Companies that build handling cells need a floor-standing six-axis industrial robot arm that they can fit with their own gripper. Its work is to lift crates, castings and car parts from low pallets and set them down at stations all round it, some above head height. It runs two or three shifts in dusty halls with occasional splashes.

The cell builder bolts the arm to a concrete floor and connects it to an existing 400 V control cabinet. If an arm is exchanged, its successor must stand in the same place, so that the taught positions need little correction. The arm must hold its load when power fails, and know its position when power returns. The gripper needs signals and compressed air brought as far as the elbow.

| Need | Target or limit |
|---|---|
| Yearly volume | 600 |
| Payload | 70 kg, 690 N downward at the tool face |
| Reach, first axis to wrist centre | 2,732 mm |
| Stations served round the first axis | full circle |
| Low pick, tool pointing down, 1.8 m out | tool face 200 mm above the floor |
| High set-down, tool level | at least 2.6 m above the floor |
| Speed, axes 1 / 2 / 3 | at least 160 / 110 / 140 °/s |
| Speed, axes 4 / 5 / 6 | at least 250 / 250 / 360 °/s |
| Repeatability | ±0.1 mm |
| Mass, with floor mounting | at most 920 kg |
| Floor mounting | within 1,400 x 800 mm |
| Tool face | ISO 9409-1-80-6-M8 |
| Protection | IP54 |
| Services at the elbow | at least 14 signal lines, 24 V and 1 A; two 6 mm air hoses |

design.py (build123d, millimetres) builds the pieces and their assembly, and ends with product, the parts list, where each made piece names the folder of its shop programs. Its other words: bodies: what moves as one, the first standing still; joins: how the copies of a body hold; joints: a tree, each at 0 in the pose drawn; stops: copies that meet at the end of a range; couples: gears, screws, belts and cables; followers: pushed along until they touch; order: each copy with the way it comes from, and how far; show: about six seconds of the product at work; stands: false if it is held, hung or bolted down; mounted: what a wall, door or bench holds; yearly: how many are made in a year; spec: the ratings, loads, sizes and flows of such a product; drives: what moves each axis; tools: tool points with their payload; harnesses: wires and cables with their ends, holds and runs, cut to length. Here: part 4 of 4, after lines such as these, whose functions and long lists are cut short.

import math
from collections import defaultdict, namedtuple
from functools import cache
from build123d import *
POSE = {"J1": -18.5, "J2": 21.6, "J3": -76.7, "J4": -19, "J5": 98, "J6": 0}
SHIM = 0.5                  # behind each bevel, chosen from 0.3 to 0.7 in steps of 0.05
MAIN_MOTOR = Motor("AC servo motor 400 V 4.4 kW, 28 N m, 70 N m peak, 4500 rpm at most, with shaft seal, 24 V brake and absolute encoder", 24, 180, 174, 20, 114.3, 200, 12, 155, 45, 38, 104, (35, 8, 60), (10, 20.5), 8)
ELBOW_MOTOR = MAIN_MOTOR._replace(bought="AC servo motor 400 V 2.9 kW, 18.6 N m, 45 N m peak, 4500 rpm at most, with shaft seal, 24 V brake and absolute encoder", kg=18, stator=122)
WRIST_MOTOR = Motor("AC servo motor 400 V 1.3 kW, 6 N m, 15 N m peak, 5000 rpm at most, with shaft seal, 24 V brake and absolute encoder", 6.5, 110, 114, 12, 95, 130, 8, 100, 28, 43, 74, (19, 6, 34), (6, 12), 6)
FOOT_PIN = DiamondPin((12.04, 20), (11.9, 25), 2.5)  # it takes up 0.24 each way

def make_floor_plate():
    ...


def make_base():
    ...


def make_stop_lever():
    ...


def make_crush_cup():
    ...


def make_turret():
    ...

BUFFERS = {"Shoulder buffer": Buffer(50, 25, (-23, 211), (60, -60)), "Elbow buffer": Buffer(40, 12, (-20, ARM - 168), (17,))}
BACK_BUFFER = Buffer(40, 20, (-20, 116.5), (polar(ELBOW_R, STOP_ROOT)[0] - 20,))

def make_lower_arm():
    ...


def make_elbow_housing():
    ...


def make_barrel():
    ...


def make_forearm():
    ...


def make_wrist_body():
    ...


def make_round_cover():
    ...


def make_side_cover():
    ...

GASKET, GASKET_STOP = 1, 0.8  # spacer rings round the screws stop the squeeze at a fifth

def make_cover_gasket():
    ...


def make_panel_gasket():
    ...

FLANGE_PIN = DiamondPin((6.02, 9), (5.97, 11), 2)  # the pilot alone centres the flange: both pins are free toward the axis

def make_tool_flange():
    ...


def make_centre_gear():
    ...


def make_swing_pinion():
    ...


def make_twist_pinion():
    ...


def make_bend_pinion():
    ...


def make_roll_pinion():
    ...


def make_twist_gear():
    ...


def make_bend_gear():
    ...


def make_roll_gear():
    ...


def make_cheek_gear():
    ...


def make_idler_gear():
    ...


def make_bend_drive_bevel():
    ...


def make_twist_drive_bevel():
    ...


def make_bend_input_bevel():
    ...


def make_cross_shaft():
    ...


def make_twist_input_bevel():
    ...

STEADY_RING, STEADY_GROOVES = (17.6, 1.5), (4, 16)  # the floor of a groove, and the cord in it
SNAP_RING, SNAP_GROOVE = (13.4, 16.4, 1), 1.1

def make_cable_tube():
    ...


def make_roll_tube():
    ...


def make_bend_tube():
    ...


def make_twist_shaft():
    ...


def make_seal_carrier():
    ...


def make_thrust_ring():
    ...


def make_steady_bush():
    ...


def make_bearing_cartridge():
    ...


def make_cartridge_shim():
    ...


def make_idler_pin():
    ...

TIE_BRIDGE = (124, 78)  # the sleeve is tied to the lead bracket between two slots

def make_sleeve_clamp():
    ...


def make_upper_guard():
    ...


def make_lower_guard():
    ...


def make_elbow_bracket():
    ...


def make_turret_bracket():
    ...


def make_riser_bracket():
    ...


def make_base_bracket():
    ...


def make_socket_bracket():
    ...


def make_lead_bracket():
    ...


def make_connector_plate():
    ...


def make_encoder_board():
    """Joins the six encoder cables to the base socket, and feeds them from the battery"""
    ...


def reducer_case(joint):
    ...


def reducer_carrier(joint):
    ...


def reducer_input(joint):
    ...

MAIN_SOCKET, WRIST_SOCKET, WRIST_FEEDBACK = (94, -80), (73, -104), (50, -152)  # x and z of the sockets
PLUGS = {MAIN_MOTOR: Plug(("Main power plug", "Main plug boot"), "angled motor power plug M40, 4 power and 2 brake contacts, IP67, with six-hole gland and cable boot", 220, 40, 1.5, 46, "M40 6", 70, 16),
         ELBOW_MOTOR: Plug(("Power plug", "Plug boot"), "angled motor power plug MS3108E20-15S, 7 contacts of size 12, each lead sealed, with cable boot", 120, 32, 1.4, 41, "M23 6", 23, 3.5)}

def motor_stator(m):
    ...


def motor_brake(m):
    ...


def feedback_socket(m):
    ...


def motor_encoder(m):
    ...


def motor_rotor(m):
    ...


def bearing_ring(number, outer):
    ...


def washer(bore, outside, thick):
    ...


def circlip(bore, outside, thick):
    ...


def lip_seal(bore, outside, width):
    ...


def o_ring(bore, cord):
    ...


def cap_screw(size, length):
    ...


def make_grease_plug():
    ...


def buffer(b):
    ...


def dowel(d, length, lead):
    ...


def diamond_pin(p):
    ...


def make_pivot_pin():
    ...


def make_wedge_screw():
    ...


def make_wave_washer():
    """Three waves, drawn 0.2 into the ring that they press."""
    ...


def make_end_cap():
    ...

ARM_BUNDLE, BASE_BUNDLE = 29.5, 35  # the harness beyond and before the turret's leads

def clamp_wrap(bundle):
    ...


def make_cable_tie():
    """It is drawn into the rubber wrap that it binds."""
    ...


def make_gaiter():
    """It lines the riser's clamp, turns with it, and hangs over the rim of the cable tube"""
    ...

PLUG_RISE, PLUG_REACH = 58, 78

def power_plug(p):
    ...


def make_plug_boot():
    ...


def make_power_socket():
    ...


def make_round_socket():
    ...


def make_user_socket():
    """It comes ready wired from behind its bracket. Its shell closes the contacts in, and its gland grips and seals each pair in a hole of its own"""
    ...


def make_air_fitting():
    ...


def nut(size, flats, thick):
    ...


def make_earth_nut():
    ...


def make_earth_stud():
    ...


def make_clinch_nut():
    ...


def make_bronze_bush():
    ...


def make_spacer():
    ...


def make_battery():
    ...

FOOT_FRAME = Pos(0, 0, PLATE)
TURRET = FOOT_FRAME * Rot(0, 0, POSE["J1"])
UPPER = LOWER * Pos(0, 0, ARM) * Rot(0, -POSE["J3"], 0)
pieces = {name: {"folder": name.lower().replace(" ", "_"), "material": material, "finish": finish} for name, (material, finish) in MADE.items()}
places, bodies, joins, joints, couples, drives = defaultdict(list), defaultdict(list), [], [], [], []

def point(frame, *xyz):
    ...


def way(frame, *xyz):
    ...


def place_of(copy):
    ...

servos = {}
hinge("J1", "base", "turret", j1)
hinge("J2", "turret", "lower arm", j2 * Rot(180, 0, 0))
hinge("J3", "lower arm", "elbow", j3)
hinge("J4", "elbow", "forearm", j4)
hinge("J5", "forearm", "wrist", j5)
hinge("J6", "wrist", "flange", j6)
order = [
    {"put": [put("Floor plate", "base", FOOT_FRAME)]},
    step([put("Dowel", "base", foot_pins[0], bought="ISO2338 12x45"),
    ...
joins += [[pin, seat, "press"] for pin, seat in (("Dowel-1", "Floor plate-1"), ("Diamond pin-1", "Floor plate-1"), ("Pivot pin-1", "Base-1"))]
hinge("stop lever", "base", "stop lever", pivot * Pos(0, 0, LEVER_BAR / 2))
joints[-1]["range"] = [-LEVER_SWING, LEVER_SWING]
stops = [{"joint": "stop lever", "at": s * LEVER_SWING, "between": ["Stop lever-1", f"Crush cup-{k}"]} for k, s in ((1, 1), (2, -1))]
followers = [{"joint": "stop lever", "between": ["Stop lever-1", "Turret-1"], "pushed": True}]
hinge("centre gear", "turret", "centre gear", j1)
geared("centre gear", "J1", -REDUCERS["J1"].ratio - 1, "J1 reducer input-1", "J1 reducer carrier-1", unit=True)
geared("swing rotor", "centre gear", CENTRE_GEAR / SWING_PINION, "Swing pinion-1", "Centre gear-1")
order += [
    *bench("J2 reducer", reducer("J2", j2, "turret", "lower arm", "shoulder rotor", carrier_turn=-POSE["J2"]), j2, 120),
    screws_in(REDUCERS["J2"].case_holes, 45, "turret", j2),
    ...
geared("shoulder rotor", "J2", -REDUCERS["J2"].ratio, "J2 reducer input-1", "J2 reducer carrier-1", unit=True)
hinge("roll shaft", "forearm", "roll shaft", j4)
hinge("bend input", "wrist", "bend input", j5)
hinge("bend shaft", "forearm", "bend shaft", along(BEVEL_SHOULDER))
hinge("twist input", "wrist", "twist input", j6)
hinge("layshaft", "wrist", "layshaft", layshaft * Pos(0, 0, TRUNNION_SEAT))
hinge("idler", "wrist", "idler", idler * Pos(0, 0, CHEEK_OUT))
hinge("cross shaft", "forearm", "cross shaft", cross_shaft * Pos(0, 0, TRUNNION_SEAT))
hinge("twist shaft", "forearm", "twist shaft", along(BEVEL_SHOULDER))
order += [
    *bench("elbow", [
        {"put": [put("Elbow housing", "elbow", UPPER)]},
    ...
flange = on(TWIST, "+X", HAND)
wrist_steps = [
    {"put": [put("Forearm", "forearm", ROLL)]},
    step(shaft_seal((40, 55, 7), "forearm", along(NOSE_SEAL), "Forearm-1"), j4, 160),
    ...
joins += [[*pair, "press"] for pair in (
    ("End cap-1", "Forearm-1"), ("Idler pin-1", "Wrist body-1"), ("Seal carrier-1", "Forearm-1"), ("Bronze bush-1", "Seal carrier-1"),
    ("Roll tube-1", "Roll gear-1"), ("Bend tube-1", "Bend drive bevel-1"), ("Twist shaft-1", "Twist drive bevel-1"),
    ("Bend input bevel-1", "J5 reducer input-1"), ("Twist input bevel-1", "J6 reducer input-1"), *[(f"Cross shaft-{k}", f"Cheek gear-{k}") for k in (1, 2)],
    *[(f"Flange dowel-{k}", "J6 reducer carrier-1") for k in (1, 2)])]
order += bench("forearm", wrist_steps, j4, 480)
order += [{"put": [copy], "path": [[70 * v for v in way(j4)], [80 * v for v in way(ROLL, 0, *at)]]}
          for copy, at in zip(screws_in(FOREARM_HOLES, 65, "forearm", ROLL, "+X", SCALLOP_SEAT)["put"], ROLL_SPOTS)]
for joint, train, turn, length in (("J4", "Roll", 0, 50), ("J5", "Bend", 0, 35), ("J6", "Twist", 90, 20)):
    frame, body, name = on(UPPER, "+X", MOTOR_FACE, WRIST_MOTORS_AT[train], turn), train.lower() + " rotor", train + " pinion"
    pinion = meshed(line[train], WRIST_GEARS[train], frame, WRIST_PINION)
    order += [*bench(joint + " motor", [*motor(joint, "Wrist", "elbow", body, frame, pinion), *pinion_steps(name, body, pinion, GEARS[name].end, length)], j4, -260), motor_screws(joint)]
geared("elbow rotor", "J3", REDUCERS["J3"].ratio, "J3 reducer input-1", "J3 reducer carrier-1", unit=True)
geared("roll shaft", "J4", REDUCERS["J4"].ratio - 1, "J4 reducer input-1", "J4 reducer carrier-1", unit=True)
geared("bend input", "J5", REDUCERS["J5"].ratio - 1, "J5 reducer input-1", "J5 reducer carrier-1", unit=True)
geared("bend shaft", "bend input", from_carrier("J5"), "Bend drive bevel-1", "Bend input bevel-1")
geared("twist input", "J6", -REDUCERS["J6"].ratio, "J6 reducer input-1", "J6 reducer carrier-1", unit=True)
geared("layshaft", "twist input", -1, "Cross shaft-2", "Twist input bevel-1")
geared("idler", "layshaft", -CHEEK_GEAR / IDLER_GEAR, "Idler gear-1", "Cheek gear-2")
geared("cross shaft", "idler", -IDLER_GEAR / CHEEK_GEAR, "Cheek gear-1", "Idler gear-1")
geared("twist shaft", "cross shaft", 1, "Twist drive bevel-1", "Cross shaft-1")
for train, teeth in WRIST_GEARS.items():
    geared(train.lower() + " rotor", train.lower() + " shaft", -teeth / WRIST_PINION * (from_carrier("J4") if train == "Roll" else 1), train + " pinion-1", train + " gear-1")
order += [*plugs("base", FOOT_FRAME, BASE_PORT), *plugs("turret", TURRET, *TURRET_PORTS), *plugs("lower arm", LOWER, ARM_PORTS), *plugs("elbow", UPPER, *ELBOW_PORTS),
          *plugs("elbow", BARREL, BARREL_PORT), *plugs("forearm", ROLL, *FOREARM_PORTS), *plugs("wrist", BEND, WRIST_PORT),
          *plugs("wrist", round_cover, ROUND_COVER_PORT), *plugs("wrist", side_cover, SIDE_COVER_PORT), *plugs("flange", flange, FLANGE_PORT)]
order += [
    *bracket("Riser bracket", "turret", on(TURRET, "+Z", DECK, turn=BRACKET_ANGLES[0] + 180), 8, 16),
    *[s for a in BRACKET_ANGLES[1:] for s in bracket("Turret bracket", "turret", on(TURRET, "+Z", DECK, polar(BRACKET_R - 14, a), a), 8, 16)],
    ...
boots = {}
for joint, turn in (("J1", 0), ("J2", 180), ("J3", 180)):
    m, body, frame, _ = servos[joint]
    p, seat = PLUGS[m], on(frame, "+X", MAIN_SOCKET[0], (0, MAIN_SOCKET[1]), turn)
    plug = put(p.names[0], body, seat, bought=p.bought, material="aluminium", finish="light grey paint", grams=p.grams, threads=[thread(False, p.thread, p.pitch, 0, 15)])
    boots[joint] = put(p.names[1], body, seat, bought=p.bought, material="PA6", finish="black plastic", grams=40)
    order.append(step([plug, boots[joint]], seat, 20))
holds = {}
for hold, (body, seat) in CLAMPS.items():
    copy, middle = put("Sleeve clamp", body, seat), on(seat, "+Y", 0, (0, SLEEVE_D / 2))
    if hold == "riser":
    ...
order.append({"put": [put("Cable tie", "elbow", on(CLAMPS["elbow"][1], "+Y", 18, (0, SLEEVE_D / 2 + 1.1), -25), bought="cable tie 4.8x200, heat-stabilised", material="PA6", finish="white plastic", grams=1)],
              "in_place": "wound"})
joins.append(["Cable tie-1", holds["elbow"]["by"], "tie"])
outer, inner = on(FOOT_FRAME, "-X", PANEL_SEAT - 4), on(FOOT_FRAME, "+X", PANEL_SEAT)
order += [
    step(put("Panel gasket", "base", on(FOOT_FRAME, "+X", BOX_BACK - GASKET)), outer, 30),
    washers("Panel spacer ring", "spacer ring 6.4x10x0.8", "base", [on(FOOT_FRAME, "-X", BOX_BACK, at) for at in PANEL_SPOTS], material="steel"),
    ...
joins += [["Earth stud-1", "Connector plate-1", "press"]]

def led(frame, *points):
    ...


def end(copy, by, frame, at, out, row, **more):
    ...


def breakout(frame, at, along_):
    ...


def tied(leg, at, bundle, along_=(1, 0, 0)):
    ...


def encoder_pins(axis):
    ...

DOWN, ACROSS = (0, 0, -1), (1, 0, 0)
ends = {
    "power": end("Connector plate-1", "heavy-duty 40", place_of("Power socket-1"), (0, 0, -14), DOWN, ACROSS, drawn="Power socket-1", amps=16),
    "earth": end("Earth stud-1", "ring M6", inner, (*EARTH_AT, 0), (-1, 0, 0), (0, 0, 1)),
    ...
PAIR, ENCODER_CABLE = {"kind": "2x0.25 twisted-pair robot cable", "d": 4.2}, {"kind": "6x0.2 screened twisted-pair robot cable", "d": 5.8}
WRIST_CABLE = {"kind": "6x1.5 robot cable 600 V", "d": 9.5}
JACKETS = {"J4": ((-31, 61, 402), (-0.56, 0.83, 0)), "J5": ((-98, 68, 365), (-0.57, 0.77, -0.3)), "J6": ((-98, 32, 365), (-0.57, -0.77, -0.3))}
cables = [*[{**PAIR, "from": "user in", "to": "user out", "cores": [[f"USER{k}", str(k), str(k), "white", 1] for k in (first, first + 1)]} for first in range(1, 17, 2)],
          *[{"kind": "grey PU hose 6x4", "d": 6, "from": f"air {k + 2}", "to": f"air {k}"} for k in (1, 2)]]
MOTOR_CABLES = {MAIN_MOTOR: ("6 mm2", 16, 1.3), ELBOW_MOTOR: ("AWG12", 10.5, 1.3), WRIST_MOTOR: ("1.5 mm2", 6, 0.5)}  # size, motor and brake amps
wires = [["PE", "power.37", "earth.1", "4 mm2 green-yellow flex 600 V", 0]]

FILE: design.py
for k, (joint, (m, _, frame, parts)) in enumerate(servos.items(), 1):
    gauge, amps, brake_amps = MOTOR_CABLES[m]
    x, z = feedback_socket(m)
    label = {"keyed": "marked with its axis"}
    angled = {"exit": way(UPPER)} if joint in ("J4", "J5") else {}
    if m is WRIST_MOTOR:
        ends[f"motor {k}"] = end(parts[0], "M17 6", frame, (WRIST_SOCKET[0], 0, WRIST_SOCKET[1]), DOWN, ACROSS, **label, **angled)
        ends[f"encoder {k}"] = end(parts[2], "M12 8", frame, (x, 0, z), DOWN, ACROSS, **label, **angled)
        ends[f"jacket {k}"] = {"by": "strip", "body": "elbow", **breakout(UPPER, *JACKETS[joint])}
    else:
        p = PLUGS[m]
        ends[f"motor {k}"] = end(parts[0], p.kind, place_of(boots[joint]), (PLUG_REACH, 0, PLUG_RISE), ACROSS, DOWN, drawn=boots[joint], amps=p.amps, mm2=p.mm2, **label)
        ends[f"encoder {k}"] = end(parts[2], "M12 8", frame, (x, 0, z), ACROSS, DOWN, **label)
    ends[f"board {k}"] = {"board": "Encoder board-1", "ref": f"J{k}", **label}
    cores = [*[(f"{joint} {phase}", gauge, colour, amps) for phase, colour in zip("UVW", ("brown", "black", "grey"))], ("PE", gauge, "green-yellow", 0)]
    cores += [(f"{joint} BRAKE{sign}", "0.75 mm2", colour, brake_amps) for sign, colour in (("+", "red"), ("-", "blue"))]
    far = f"jacket {k}" if joint in JACKETS else f"motor {k}"
    wires += [[net, f"power.{6 * k - 6 + pin}", f"{far}.{pin}", f"{size} {colour} flex 600 V", load] for pin, (net, size, colour, load) in enumerate(cores, 1)]
    if joint in JACKETS:
        cables.append({**WRIST_CABLE, "from": far, "to": f"motor {k}", "cores": [[net, str(pin), str(pin), f"{colour} {size}", load] for pin, (net, size, colour, load) in enumerate(cores, 1)]})
    cables.append({**ENCODER_CABLE, "from": f"board {k}", "to": f"encoder {k}", "cores": [[net, str(pin), str(pin), colour, 0.1] for pin, (net, colour) in enumerate(encoder_pins(k), 1)]})

holds |= {
    "fan": breakout(FOOT_FRAME, (-225, 0, 55), (1, 0, 0)),
    "turret leads": breakout(TURRET, (42, 78, 754), (0.47, 0.88, 0)),
    "case tie": tied(0, TIE_BRIDGE, ARM_BUNDLE + 1, (0.3, -0.95, 0)),
    "sleeve end": breakout(UPPER, (0, 20, 397), (-0.7, 0.7, 0)),
    "wrist leads": tied(1, (6, 0), 22),
    "upper tie": tied(1, (60, 0), 14),
    "elbow leads": tied(2, (98, 0), 14),
}
runs = [
    *[[name, length, "fan"] for name, length in (("power", 147), ("user in", 185), ("air 3", 185), ("air 4", 170))],
    ["earth", 168, *led(FOOT_FRAME, (-352, 14, 88), (-290, 12, 72)), "fan"],
    *[[f"board {k}", length, "fan"] for k, length in enumerate((175, 165, 160, 155, 155, 160), 1)],
    # The loop round the base's room lets the connector plate come out 250.
    {"cover": "ties", "via": ["fan", 560, *led(FOOT_FRAME, (-140, -25, 48), (-80, -115, 35), (20, -145, 30), (110, -100, 30), (115, -20, 30), (45, 0, 28)), "base"]},
    ["base", 545, *led(FOOT_FRAME, (0, 0, 350)), "riser"],
    {"cover": "sleeve", "via": ["riser", 150, "turret leads"]},
    {"cover": "grey sleeve", "via": [
        "turret leads", 510, *led(TURRET, (95, 165, 645), (115, 210, 490), (85, 224, 400)), "foot",
        610, *led(TURRET, (-150, 222, 385), (-265, 155, 388), (-280, 0, 385)), "rear", 235, *led(TURRET, (-95, -204, 381)), "side",
        535, *led(TURRET, (140, -215, 398), (285, -210, 490), (338, -200, 578)), "low", 796, "high",
        475, *led(UPPER, (141, -195, -60), (89, -195, -66), (36, -195, -44), (0, -195, 31), (5, -190, 100), (32, -180, 155)), "elbow",
        285, *led(UPPER, (63, -168, 311), (60, -148, 352), (49, -100, 385)), "case tie", 56, "sleeve end"]},
    {"cover": "tape", "via": ["sleeve end", 72, "wrist leads", 54.5, "upper tie", 130, *led(UPPER, (-136, 50, 312)), "elbow leads"]},
    {"cover": "sleeve", "via": ["turret leads", 425, *led(TURRET, (55, 170, 720), (35, 214, 570)), "motor 1"]},
    ["turret leads", 410, *led(TURRET, (45, 170, 755), (-60, 225, 685), (-140, 215, 620)), "encoder 1"],
    {"cover": "sleeve", "via": ["turret leads", 275, *led(TURRET, (110, 150, 755), (160, 145, 705)), "motor 2"]},
    ["turret leads", 400, *led(TURRET, (100, 185, 730), (140, 265, 600)), "encoder 2"],
    {"cover": "sleeve", "via": ["sleeve end", 232, *led(UPPER, (-24, 76, 416), (24, 108, 414)), "user out"]},
    *[["sleeve end", length, *led(UPPER, (-26, 70, 425), (25, 96, 440)), name] for name, length in (("air 1", 285), ("air 2", 275))],
    {"cover": "shrink", "via": ["sleeve end", 52, "jacket 4"]},
    *[{"cover": "shrink", "via": ["wrist leads", 47, f"jacket {k}"]} for k in (5, 6)],
    ["jacket 4", 116, *led(UPPER, (-57, 99, 384)), "motor 4"],
    ["sleeve end", 185, *led(UPPER, (-66, 80, 400)), "encoder 4"],
    ["jacket 6", 160, *led(UPPER, (-128, -35, 332)), "motor 6"],
    ["wrist leads", 230, *led(UPPER, (-122, 18, 345), (-152, -38, 300)), "encoder 6"],
    ["jacket 5", 196, *led(UPPER, (-110, 110, 328), (-80, 140, 272)), "motor 5"],
    ["wrist leads", 235, *led(UPPER, (-118, 95, 335)), "encoder 5"],
    {"cover": "tape", "via": ["elbow leads", 200, *led(UPPER, (-128, 64, 190), (-114, 82, 157), (-130, 100, 119)), "motor 3"]},
    ["elbow leads", 335, *led(UPPER, (-118, 85, 170), (-85, 150, 110), (-135, 200, 55)), "encoder 3"],
]
ENCODER_NETS = [("+5V", "red", 0.6), ("GND", "black", 0.6), *[(f"D{k}{line_}", colour, 0.02) for k in range(1, 7) for line_, colour in (("P", "blue"), ("N", "white"))], ("SCREEN", "screen", 0)]
harnesses = [
    {"name": "Arm", "after": "Socket bracket-1", "ends": ends, "holds": holds, "runs": runs, "wires": wires, "cables": cables},
    {"name": "Encoder link", "after": "Encoder board-1",
     "ends": {"socket": end("Connector plate-1", "M23 17", place_of("Round socket-1"), (0, 0, -10), DOWN, ACROSS, drawn="Round socket-1", keyed="insert coded 0 degrees"), "board": {"board": "Encoder board-1", "ref": "J7"}},
     "runs": [["socket", 235, *led(inner, (80, 60, 80), (45, 120, 85)), "board"]],
     "cables": [{"kind": "14x0.14 screened twisted-pair cable", "d": 6.6, "from": "socket", "to": "board",
                 "cores": [[net, str(pin), str(pin), colour, load] for pin, (net, colour, load) in enumerate(ENCODER_NETS, 1)]}]},
    {"name": "Battery lead", "after": "Battery-1",
     "ends": {"cell": end("Battery-1", "lead", place_of("Battery-1"), (0, 20, 18), (0, 0, 1), ACROSS, pitch=2), "board": {"board": "Encoder board-1", "ref": "J8"}},
     "runs": [{"via": ["cell", 150, *led(inner, (70, 146, 36), (-18, 148, 36)), "board"], "cover": "twisted"}],
     "wires": [["CELL1", "cell.1", "board.1", "AWG26 red", 0.01], ["GND", "cell.2", "board.2", "AWG26 black", 0.01]]},
]

if __name__ == "__main__":
    assembly = Compound(children=[
        *[at * make_floor_plate() for at in places["Floor plate"]],  # Floor plate
        *[at * dowel(12, 45, 1) for at in places["Dowel"]],  # Dowel
        *[at * diamond_pin(FOOT_PIN) for at in places["Diamond pin"]],  # Diamond pin
        *[at * make_base() for at in places["Base"]],  # Base
        *[at * make_base_bracket() for at in places["Base bracket"]],  # Base bracket
        *[at * cap_screw(8, 16) for at in places["Screw M8x16"]],  # Screw M8x16
        *[at * make_pivot_pin() for at in places["Pivot pin"]],  # Pivot pin
        *[at * make_crush_cup() for at in places["Crush cup"]],  # Crush cup
        *[at * cap_screw(8, 20) for at in places["Screw M8x20"]],  # Screw M8x20
        *[at * cap_screw(20, 50) for at in places["Screw M20x50"]],  # Screw M20x50
        *[at * make_stop_lever() for at in places["Stop lever"]],  # Stop lever
        *[at * washer(17, 30, 3) for at in places["Washer M16"]],  # Washer M16
        *[at * cap_screw(16, 25) for at in places["Screw M16x25"]],  # Screw M16x25
        *[at * make_cable_tube() for at in places["Cable tube"]],  # Cable tube
        *[at * o_ring(86.8, 2) for at in places["O ring 85x2"]],  # O ring 85x2
        *[at * cap_screw(6, 14) for at in places["Screw M6x14"]],  # Screw M6x14
        *[at * reducer_case("J1") for at in places["J1 reducer case"]],  # J1 reducer case
        *[at * reducer_carrier("J1") for at in places["J1 reducer carrier"]],  # J1 reducer carrier
        *[at * reducer_input("J1") for at in places["J1 reducer input"]],  # J1 reducer input
        *[at * o_ring(315.2, 3) for at in places["O ring 310x3"]],  # O ring 310x3
        *[at * o_ring(229, 3) for at in places["O ring 229x3"]],  # O ring 229x3
        *[at * cap_screw(12, 50) for at in places["Screw M12x50"]],  # Screw M12x50
        *[at * make_centre_gear() for at in places["Centre gear"]],  # Centre gear
        *[at * cap_screw(6, 25) for at in places["Screw M6x25"]],  # Screw M6x25
        *[at * make_turret() for at in places["Turret"]],  # Turret
        *[at * lip_seal(90, 110, 12) for at in places["Lip seal 90x110x12"]],  # Lip seal 90x110x12
        *[at * cap_screw(12, 70) for at in places["Screw M12x70"]],  # Screw M12x70
        *[at * motor_stator(MAIN_MOTOR) for at in places["Main motor stator"]],  # Main motor stator
        *[at * motor_brake(MAIN_MOTOR) for at in places["Main motor brake"]],  # Main motor brake
        *[at * motor_encoder(MAIN_MOTOR) for at in places["Main motor encoder"]],  # Main motor encoder
        *[at * motor_rotor(MAIN_MOTOR) for at in places["Main motor rotor"]],  # Main motor rotor
        *[at * o_ring(119.3, 2) for at in places["O ring 119.3x2"]],  # O ring 119.3x2
        *[at * washer(8.4, 44, 4) for at in places["End washer M8"]],  # End washer M8
        *[at * make_swing_pinion() for at in places["Swing pinion"]],  # Swing pinion
        *[at * cap_screw(8, 50) for at in places["Screw M8x50"]],  # Screw M8x50
        *[at * cap_screw(12, 35) for at in places["Screw M12x35"]],  # Screw M12x35
        *[at * reducer_case("J2") for at in places["J2 reducer case"]],  # J2 reducer case
        *[at * reducer_carrier("J2") for at in places["J2 reducer carrier"]],  # J2 reducer carrier
        *[at * reducer_input("J2") for at in places["J2 reducer input"]],  # J2 reducer input
        *[at * o_ring(279.2, 3) for at in places["O ring 275x3"]],  # O ring 275x3
        *[at * o_ring(166, 3) for at in places["O ring 166x3"]],  # O ring 166x3
        *[at * cap_screw(12, 45) for at in places["Screw M12x45"]],  # Screw M12x45
        *[at * cap_screw(8, 30) for at in places["Screw M8x30"]],  # Screw M8x30
        *[at * make_lower_arm() for at in places["Lower arm"]],  # Lower arm
        *[at * buffer(BUFFERS["Shoulder buffer"]) for at in places["Shoulder buffer"]],  # Shoulder buffer
        *[at * buffer(BUFFERS["Elbow buffer"]) for at in places["Elbow buffer"]],  # Elbow buffer
        *[at * buffer(BACK_BUFFER) for at in places["Upper elbow buffer"]],  # Upper elbow buffer
        *[at * cap_screw(16, 60) for at in places["Screw M16x60"]],  # Screw M16x60
        *[at * make_elbow_housing() for at in places["Elbow housing"]],  # Elbow housing
        *[at * reducer_case("J3") for at in places["J3 reducer case"]],  # J3 reducer case
        *[at * reducer_carrier("J3") for at in places["J3 reducer carrier"]],  # J3 reducer carrier
        *[at * reducer_input("J3") for at in places["J3 reducer input"]],  # J3 reducer input
        *[at * o_ring(229.2, 3) for at in places["O ring 225x3"]],  # O ring 225x3
        *[at * o_ring(115, 3) for at in places["O ring 115x3"]],  # O ring 115x3
        *[at * cap_screw(12, 40) for at in places["Screw M12x40"]],  # Screw M12x40
        *[at * motor_stator(ELBOW_MOTOR) for at in places["Elbow motor stator"]],  # Elbow motor stator
        *[at * motor_brake(ELBOW_MOTOR) for at in places["Elbow motor brake"]],  # Elbow motor brake
        *[at * motor_encoder(ELBOW_MOTOR) for at in places["Elbow motor encoder"]],  # Elbow motor encoder
        *[at * motor_rotor(ELBOW_MOTOR) for at in places["Elbow motor rotor"]],  # Elbow motor rotor
        *[at * cap_screw(14, 50) for at in places["Screw M14x50"]],  # Screw M14x50
        *[at * make_wave_washer() for at in places["Wave washer"]],  # Wave washer
        *[at * o_ring(154, 3) for at in places["O ring 154x3"]],  # O ring 154x3
        *[at * make_barrel() for at in places["Barrel"]],  # Barrel
        *[at * bearing_ring("6908", outer=False) for at in places["Bearing 6908 inner ring"]],  # Bearing 6908 inner ring
        *[at * bearing_ring("6908", outer=True) for at in places["Bearing 6908 outer ring"]],  # Bearing 6908 outer ring
        *[at * circlip(54, 65, 2) for at in places["Bore circlip 62"]],  # Bore circlip 62
        *[at * lip_seal(55, 72, 8) for at in places["Lip seal 55x72x8"]],  # Lip seal 55x72x8
        *[at * make_roll_tube() for at in places["Roll tube"]],  # Roll tube
        *[at * lip_seal(40, 55, 7) for at in places["Lip seal 40x55x7"]],  # Lip seal 40x55x7
        *[at * make_roll_gear() for at in places["Roll gear"]],  # Roll gear
        *[at * bearing_ring("6808", outer=False) for at in places["Bearing 6808 inner ring"]],  # Bearing 6808 inner ring
        *[at * bearing_ring("6808", outer=True) for at in places["Bearing 6808 outer ring"]],  # Bearing 6808 outer ring
        *[at * make_bend_gear() for at in places["Bend gear"]],  # Bend gear
        *[at * bearing_ring("6805", outer=False) for at in places["Bearing 6805 inner ring"]],  # Bearing 6805 inner ring
        *[at * bearing_ring("6805", outer=True) for at in places["Bearing 6805 outer ring"]],  # Bearing 6805 outer ring
        *[at * make_twist_gear() for at in places["Twist gear"]],  # Twist gear
        *[at * cap_screw(10, 35) for at in places["Screw M10x35"]],  # Screw M10x35
        *[at * reducer_case("J4") for at in places["J4 reducer case"]],  # J4 reducer case
        *[at * reducer_carrier("J4") for at in places["J4 reducer carrier"]],  # J4 reducer carrier
        *[at * reducer_input("J4") for at in places["J4 reducer input"]],  # J4 reducer input
        *[at * o_ring(132.8, 2) for at in places["O ring 130x2"]],  # O ring 130x2
        *[at * o_ring(109, 2) for at in places["O ring 109x2"]],  # O ring 109x2
        *[at * cap_screw(10, 70) for at in places["Screw M10x70"]],  # Screw M10x70
        *[at * make_forearm() for at in places["Forearm"]],  # Forearm
        *[at * washer(50, 61.9, SHIM) for at in places["Shim 50x62"]],  # Shim 50x62
        *[at * washer(27, 31.9, SHIM) for at in places["Shim 27x32"]],  # Shim 27x32
        *[at * washer(19.1, 26, SHIM) for at in places["Shim 19x26"]],  # Shim 19x26
        *[at * washer(14.1, 20, SHIM) for at in places["Shim 14x20"]],  # Shim 14x20
        *[at * make_cartridge_shim() for at in places["Cartridge shim"]],  # Cartridge shim
        *[at * make_bend_drive_bevel() for at in places["Bend drive bevel"]],  # Bend drive bevel
        *[at * make_bend_tube() for at in places["Bend tube"]],  # Bend tube
        *[at * make_thrust_ring() for at in places["Thrust ring"]],  # Thrust ring
        *[at * circlip(37.5, 46.5, 1.75) for at in places["Circlip 40"]],  # Circlip 40
        *[at * make_twist_drive_bevel() for at in places["Twist drive bevel"]],  # Twist drive bevel
        *[at * bearing_ring("6804", outer=False) for at in places["Bearing 6804 inner ring"]],  # Bearing 6804 inner ring
        *[at * bearing_ring("6804", outer=True) for at in places["Bearing 6804 outer ring"]],  # Bearing 6804 outer ring
        *[at * circlip(19, 23.6, 1.2) for at in places["Circlip 20"]],  # Circlip 20
        *[at * make_twist_shaft() for at in places["Twist shaft"]],  # Twist shaft
        *[at * make_steady_bush() for at in places["Steady bush"]],  # Steady bush
        *[at * o_ring(*STEADY_RING) for at in places["O ring 17x1.5"]],  # O ring 17x1.5
        *[at * circlip(*SNAP_RING) for at in places["Snap ring"]],  # Snap ring
        *[at * make_wedge_screw() for at in places["Wedge screw"]],  # Wedge screw
        *[at * make_end_cap() for at in places["End cap"]],  # End cap
        *[at * make_seal_carrier() for at in places["Seal carrier"]],  # Seal carrier
        *[at * make_bronze_bush() for at in places["Bronze bush"]],  # Bronze bush
        *[at * lip_seal(28, 42, 8) for at in places["Lip seal 28x42x8"]],  # Lip seal 28x42x8
        *[at * make_wrist_body() for at in places["Wrist body"]],  # Wrist body
        *[at * lip_seal(65, 80, 8) for at in places["Lip seal 65x80x8"]],  # Lip seal 65x80x8
        *[at * reducer_case("J5") for at in places["J5 reducer case"]],  # J5 reducer case

        *[at * reducer_carrier("J5") for at in places["J5 reducer carrier"]],  # J5 reducer carrier
        *[at * reducer_input("J5") for at in places["J5 reducer input"]],  # J5 reducer input
        *[at * o_ring(102, 2) for at in places["O ring 102x2"]],  # O ring 102x2
        *[at * make_bend_input_bevel() for at in places["Bend input bevel"]],  # Bend input bevel
        *[at * cap_screw(8, 55) for at in places["Screw M8x55"]],  # Screw M8x55
        *[at * make_round_cover() for at in places["Round cover"]],  # Round cover
        *[at * cap_screw(8, 35) for at in places["Screw M8x35"]],  # Screw M8x35
        *[at * make_bearing_cartridge() for at in places["Bearing cartridge"]],  # Bearing cartridge
        *[at * bearing_ring("6002", outer=False) for at in places["Bearing 6002 inner ring"]],  # Bearing 6002 inner ring
        *[at * bearing_ring("6002", outer=True) for at in places["Bearing 6002 outer ring"]],  # Bearing 6002 outer ring
        *[at * make_cross_shaft() for at in places["Cross shaft"]],  # Cross shaft
        *[at * o_ring(39.8, 2) for at in places["O ring 39x2"]],  # O ring 39x2
        *[at * washer(5.7, 9, 1) for at in places["Bonded seal M5"]],  # Bonded seal M5
        *[at * cap_screw(5, 30) for at in places["Screw M5x30"]],  # Screw M5x30
        *[at * bearing_ring("6813", outer=False) for at in places["Bearing 6813 inner ring"]],  # Bearing 6813 inner ring
        *[at * bearing_ring("6813", outer=True) for at in places["Bearing 6813 outer ring"]],  # Bearing 6813 outer ring
        *[at * make_cheek_gear() for at in places["Cheek gear"]],  # Cheek gear
        *[at * washer(5.3, 18, 2.5) for at in places["End washer M5"]],  # End washer M5
        *[at * cap_screw(5, 12) for at in places["Screw M5x12"]],  # Screw M5x12
        *[at * make_idler_pin() for at in places["Idler pin"]],  # Idler pin
        *[at * make_idler_gear() for at in places["Idler gear"]],  # Idler gear
        *[at * bearing_ring("6200", outer=False) for at in places["Bearing 6200 inner ring"]],  # Bearing 6200 inner ring
        *[at * bearing_ring("6200", outer=True) for at in places["Bearing 6200 outer ring"]],  # Bearing 6200 outer ring
        *[at * circlip(25.4, 31.4, 1.2) for at in places["Bore circlip 30"]],  # Bore circlip 30
        *[at * circlip(9.6, 13.2, 1) for at in places["Circlip 10"]],  # Circlip 10
        *[at * make_cover_gasket() for at in places["Cover gasket"]],  # Cover gasket
        *[at * washer(5.3, 8, GASKET_STOP) for at in places["Spacer ring"]],  # Spacer ring
        *[at * make_side_cover() for at in places["Side cover"]],  # Side cover
        *[at * cap_screw(5, 20) for at in places["Screw M5x20"]],  # Screw M5x20
        *[at * reducer_case("J6") for at in places["J6 reducer case"]],  # J6 reducer case
        *[at * reducer_carrier("J6") for at in places["J6 reducer carrier"]],  # J6 reducer carrier
        *[at * reducer_input("J6") for at in places["J6 reducer input"]],  # J6 reducer input
        *[at * o_ring(115, 2) for at in places["O ring 115x2"]],  # O ring 115x2
        *[at * o_ring(42, 2) for at in places["O ring 42x2"]],  # O ring 42x2
        *[at * make_twist_input_bevel() for at in places["Twist input bevel"]],  # Twist input bevel
        *[at * cap_screw(5, 16) for at in places["Screw M5x16"]],  # Screw M5x16
        *[at * cap_screw(6, 20) for at in places["Screw M6x20"]],  # Screw M6x20
        *[at * diamond_pin(FLANGE_PIN) for at in places["Flange dowel"]],  # Flange dowel
        *[at * make_tool_flange() for at in places["Tool flange"]],  # Tool flange
        *[at * cap_screw(6, 65) for at in places["Screw M6x65"]],  # Screw M6x65
        *[at * motor_stator(WRIST_MOTOR) for at in places["Wrist motor stator"]],  # Wrist motor stator
        *[at * motor_brake(WRIST_MOTOR) for at in places["Wrist motor brake"]],  # Wrist motor brake
        *[at * motor_encoder(WRIST_MOTOR) for at in places["Wrist motor encoder"]],  # Wrist motor encoder
        *[at * motor_rotor(WRIST_MOTOR) for at in places["Wrist motor rotor"]],  # Wrist motor rotor
        *[at * o_ring(100, 2) for at in places["O ring 100x2"]],  # O ring 100x2
        *[at * washer(6.4, 25, 3) for at in places["End washer M6"]],  # End washer M6
        *[at * make_roll_pinion() for at in places["Roll pinion"]],  # Roll pinion
        *[at * cap_screw(6, 50) for at in places["Screw M6x50"]],  # Screw M6x50
        *[at * cap_screw(8, 25) for at in places["Screw M8x25"]],  # Screw M8x25
        *[at * make_bend_pinion() for at in places["Bend pinion"]],  # Bend pinion
        *[at * cap_screw(6, 35) for at in places["Screw M6x35"]],  # Screw M6x35
        *[at * make_twist_pinion() for at in places["Twist pinion"]],  # Twist pinion
        *[at * make_grease_plug() for at in places["Grease plug"]],  # Grease plug
        *[at * make_riser_bracket() for at in places["Riser bracket"]],  # Riser bracket
        *[at * make_turret_bracket() for at in places["Turret bracket"]],  # Turret bracket
        *[at * make_lower_guard() for at in places["Lower guard"]],  # Lower guard
        *[at * make_clinch_nut() for at in places["Clinch nut"]],  # Clinch nut
        *[at * cap_screw(6, 12) for at in places["Screw M6x12"]],  # Screw M6x12
        *[at * make_upper_guard() for at in places["Upper guard"]],  # Upper guard
        *[at * make_elbow_bracket() for at in places["Elbow bracket"]],  # Elbow bracket
        *[at * washer(6.4, 12, 1.6) for at in places["Washer M6"]],  # Washer M6
        *[at * make_lead_bracket() for at in places["Lead bracket"]],  # Lead bracket
        *[at * make_socket_bracket() for at in places["Socket bracket"]],  # Socket bracket
        *[at * make_round_socket() for at in places["Round socket"]],  # Round socket
        *[at * make_user_socket() for at in places["User socket"]],  # User socket
        *[at * nut(25, 29, 4) for at in places["Lock nut M25"]],  # Lock nut M25
        *[at * nut(20, 24, 4) for at in places["Lock nut M20"]],  # Lock nut M20
        *[at * make_air_fitting() for at in places["Air fitting"]],  # Air fitting
        *[at * nut(14, 17, 4) for at in places["Lock nut M14"]],  # Lock nut M14
        *[at * power_plug(PLUGS[MAIN_MOTOR]) for at in places["Main power plug"]],  # Main power plug
        *[at * make_plug_boot() for at in places["Main plug boot"]],  # Main plug boot
        *[at * power_plug(PLUGS[ELBOW_MOTOR]) for at in places["Power plug"]],  # Power plug
        *[at * make_plug_boot() for at in places["Plug boot"]],  # Plug boot
        *[at * make_sleeve_clamp() for at in places["Sleeve clamp"]],  # Sleeve clamp
        *[at * clamp_wrap(BASE_BUNDLE) for at in places["Thin wrap"]],  # Thin wrap
        *[at * cap_screw(6, 8) for at in places["Screw M6x8"]],  # Screw M6x8
        *[at * make_gaiter() for at in places["Gaiter"]],  # Gaiter
        *[at * clamp_wrap(ARM_BUNDLE) for at in places["Clamp wrap"]],  # Clamp wrap
        *[at * cap_screw(6, 10) for at in places["Screw M6x10"]],  # Screw M6x10
        *[at * make_cable_tie() for at in places["Cable tie"]],  # Cable tie
        *[at * make_panel_gasket() for at in places["Panel gasket"]],  # Panel gasket
        *[at * washer(6.4, 10, GASKET_STOP) for at in places["Panel spacer ring"]],  # Panel spacer ring
        *[at * make_connector_plate() for at in places["Connector plate"]],  # Connector plate
        *[at * make_earth_stud() for at in places["Earth stud"]],  # Earth stud
        *[at * make_earth_nut() for at in places["Earth nut"]],  # Earth nut
        *[at * make_power_socket() for at in places["Power socket"]],  # Power socket
        *[at * cap_screw(4, 8) for at in places["Screw M4x8"]],  # Screw M4x8
        *[at * make_spacer() for at in places["Spacer"]],  # Spacer
        *[at * make_encoder_board() for at in places["Encoder board"]],  # Encoder board
        *[at * cap_screw(3, 6) for at in places["Screw M3x6"]],  # Screw M3x6
        *[at * make_battery() for at in places["Battery"]],  # Battery
    ])

product = {
    "name": "Six-axis handling robot, 70 kg, 2,732 mm reach",
    "yearly": 600,
    "pieces": pieces, "bodies": dict(bodies), "joins": joins, "joints": joints, "stops": stops, "followers": followers, "couples": couples,
    "drives": drives, "order": order, "harnesses": harnesses,
    "tools": [{"on": "Tool flange-1", "at": point(flange, 0, 0, 0), "payload_kg": 70}],
    "stands": False, "mounted": ["Floor plate-1"],
    "spec": {"grams": 650_000 + 171_000, "volts": 400, "ip": 54, "mates": [["Tool flange-1", "PCD 80"]],  # grams: the robot and its floor plate
             "loads": [{"on": "Tool flange-1", "newtons": 690, "way": [0, 0, -1]}]},
    "show": [{"move": {"J1": -15, "J2": 20, "J3": 70, "J4": 19, "J5": -140}, "seconds": 1.5},
             {"move": {"J2": 35, "J3": 68, "J5": -123, "J6": 90}, "seconds": 0.8},
             {"move": {"J1": 70, "J2": -15, "J3": 85, "J5": -188, "J6": 180}, "seconds": 1.3},
             {"move": {"J1": 170, "J2": 10, "J3": 125, "J4": 199, "J5": -80, "J6": -90}, "seconds": 1.5},
             {"move": dict.fromkeys(POSE, 0), "seconds": 1.9}],
}
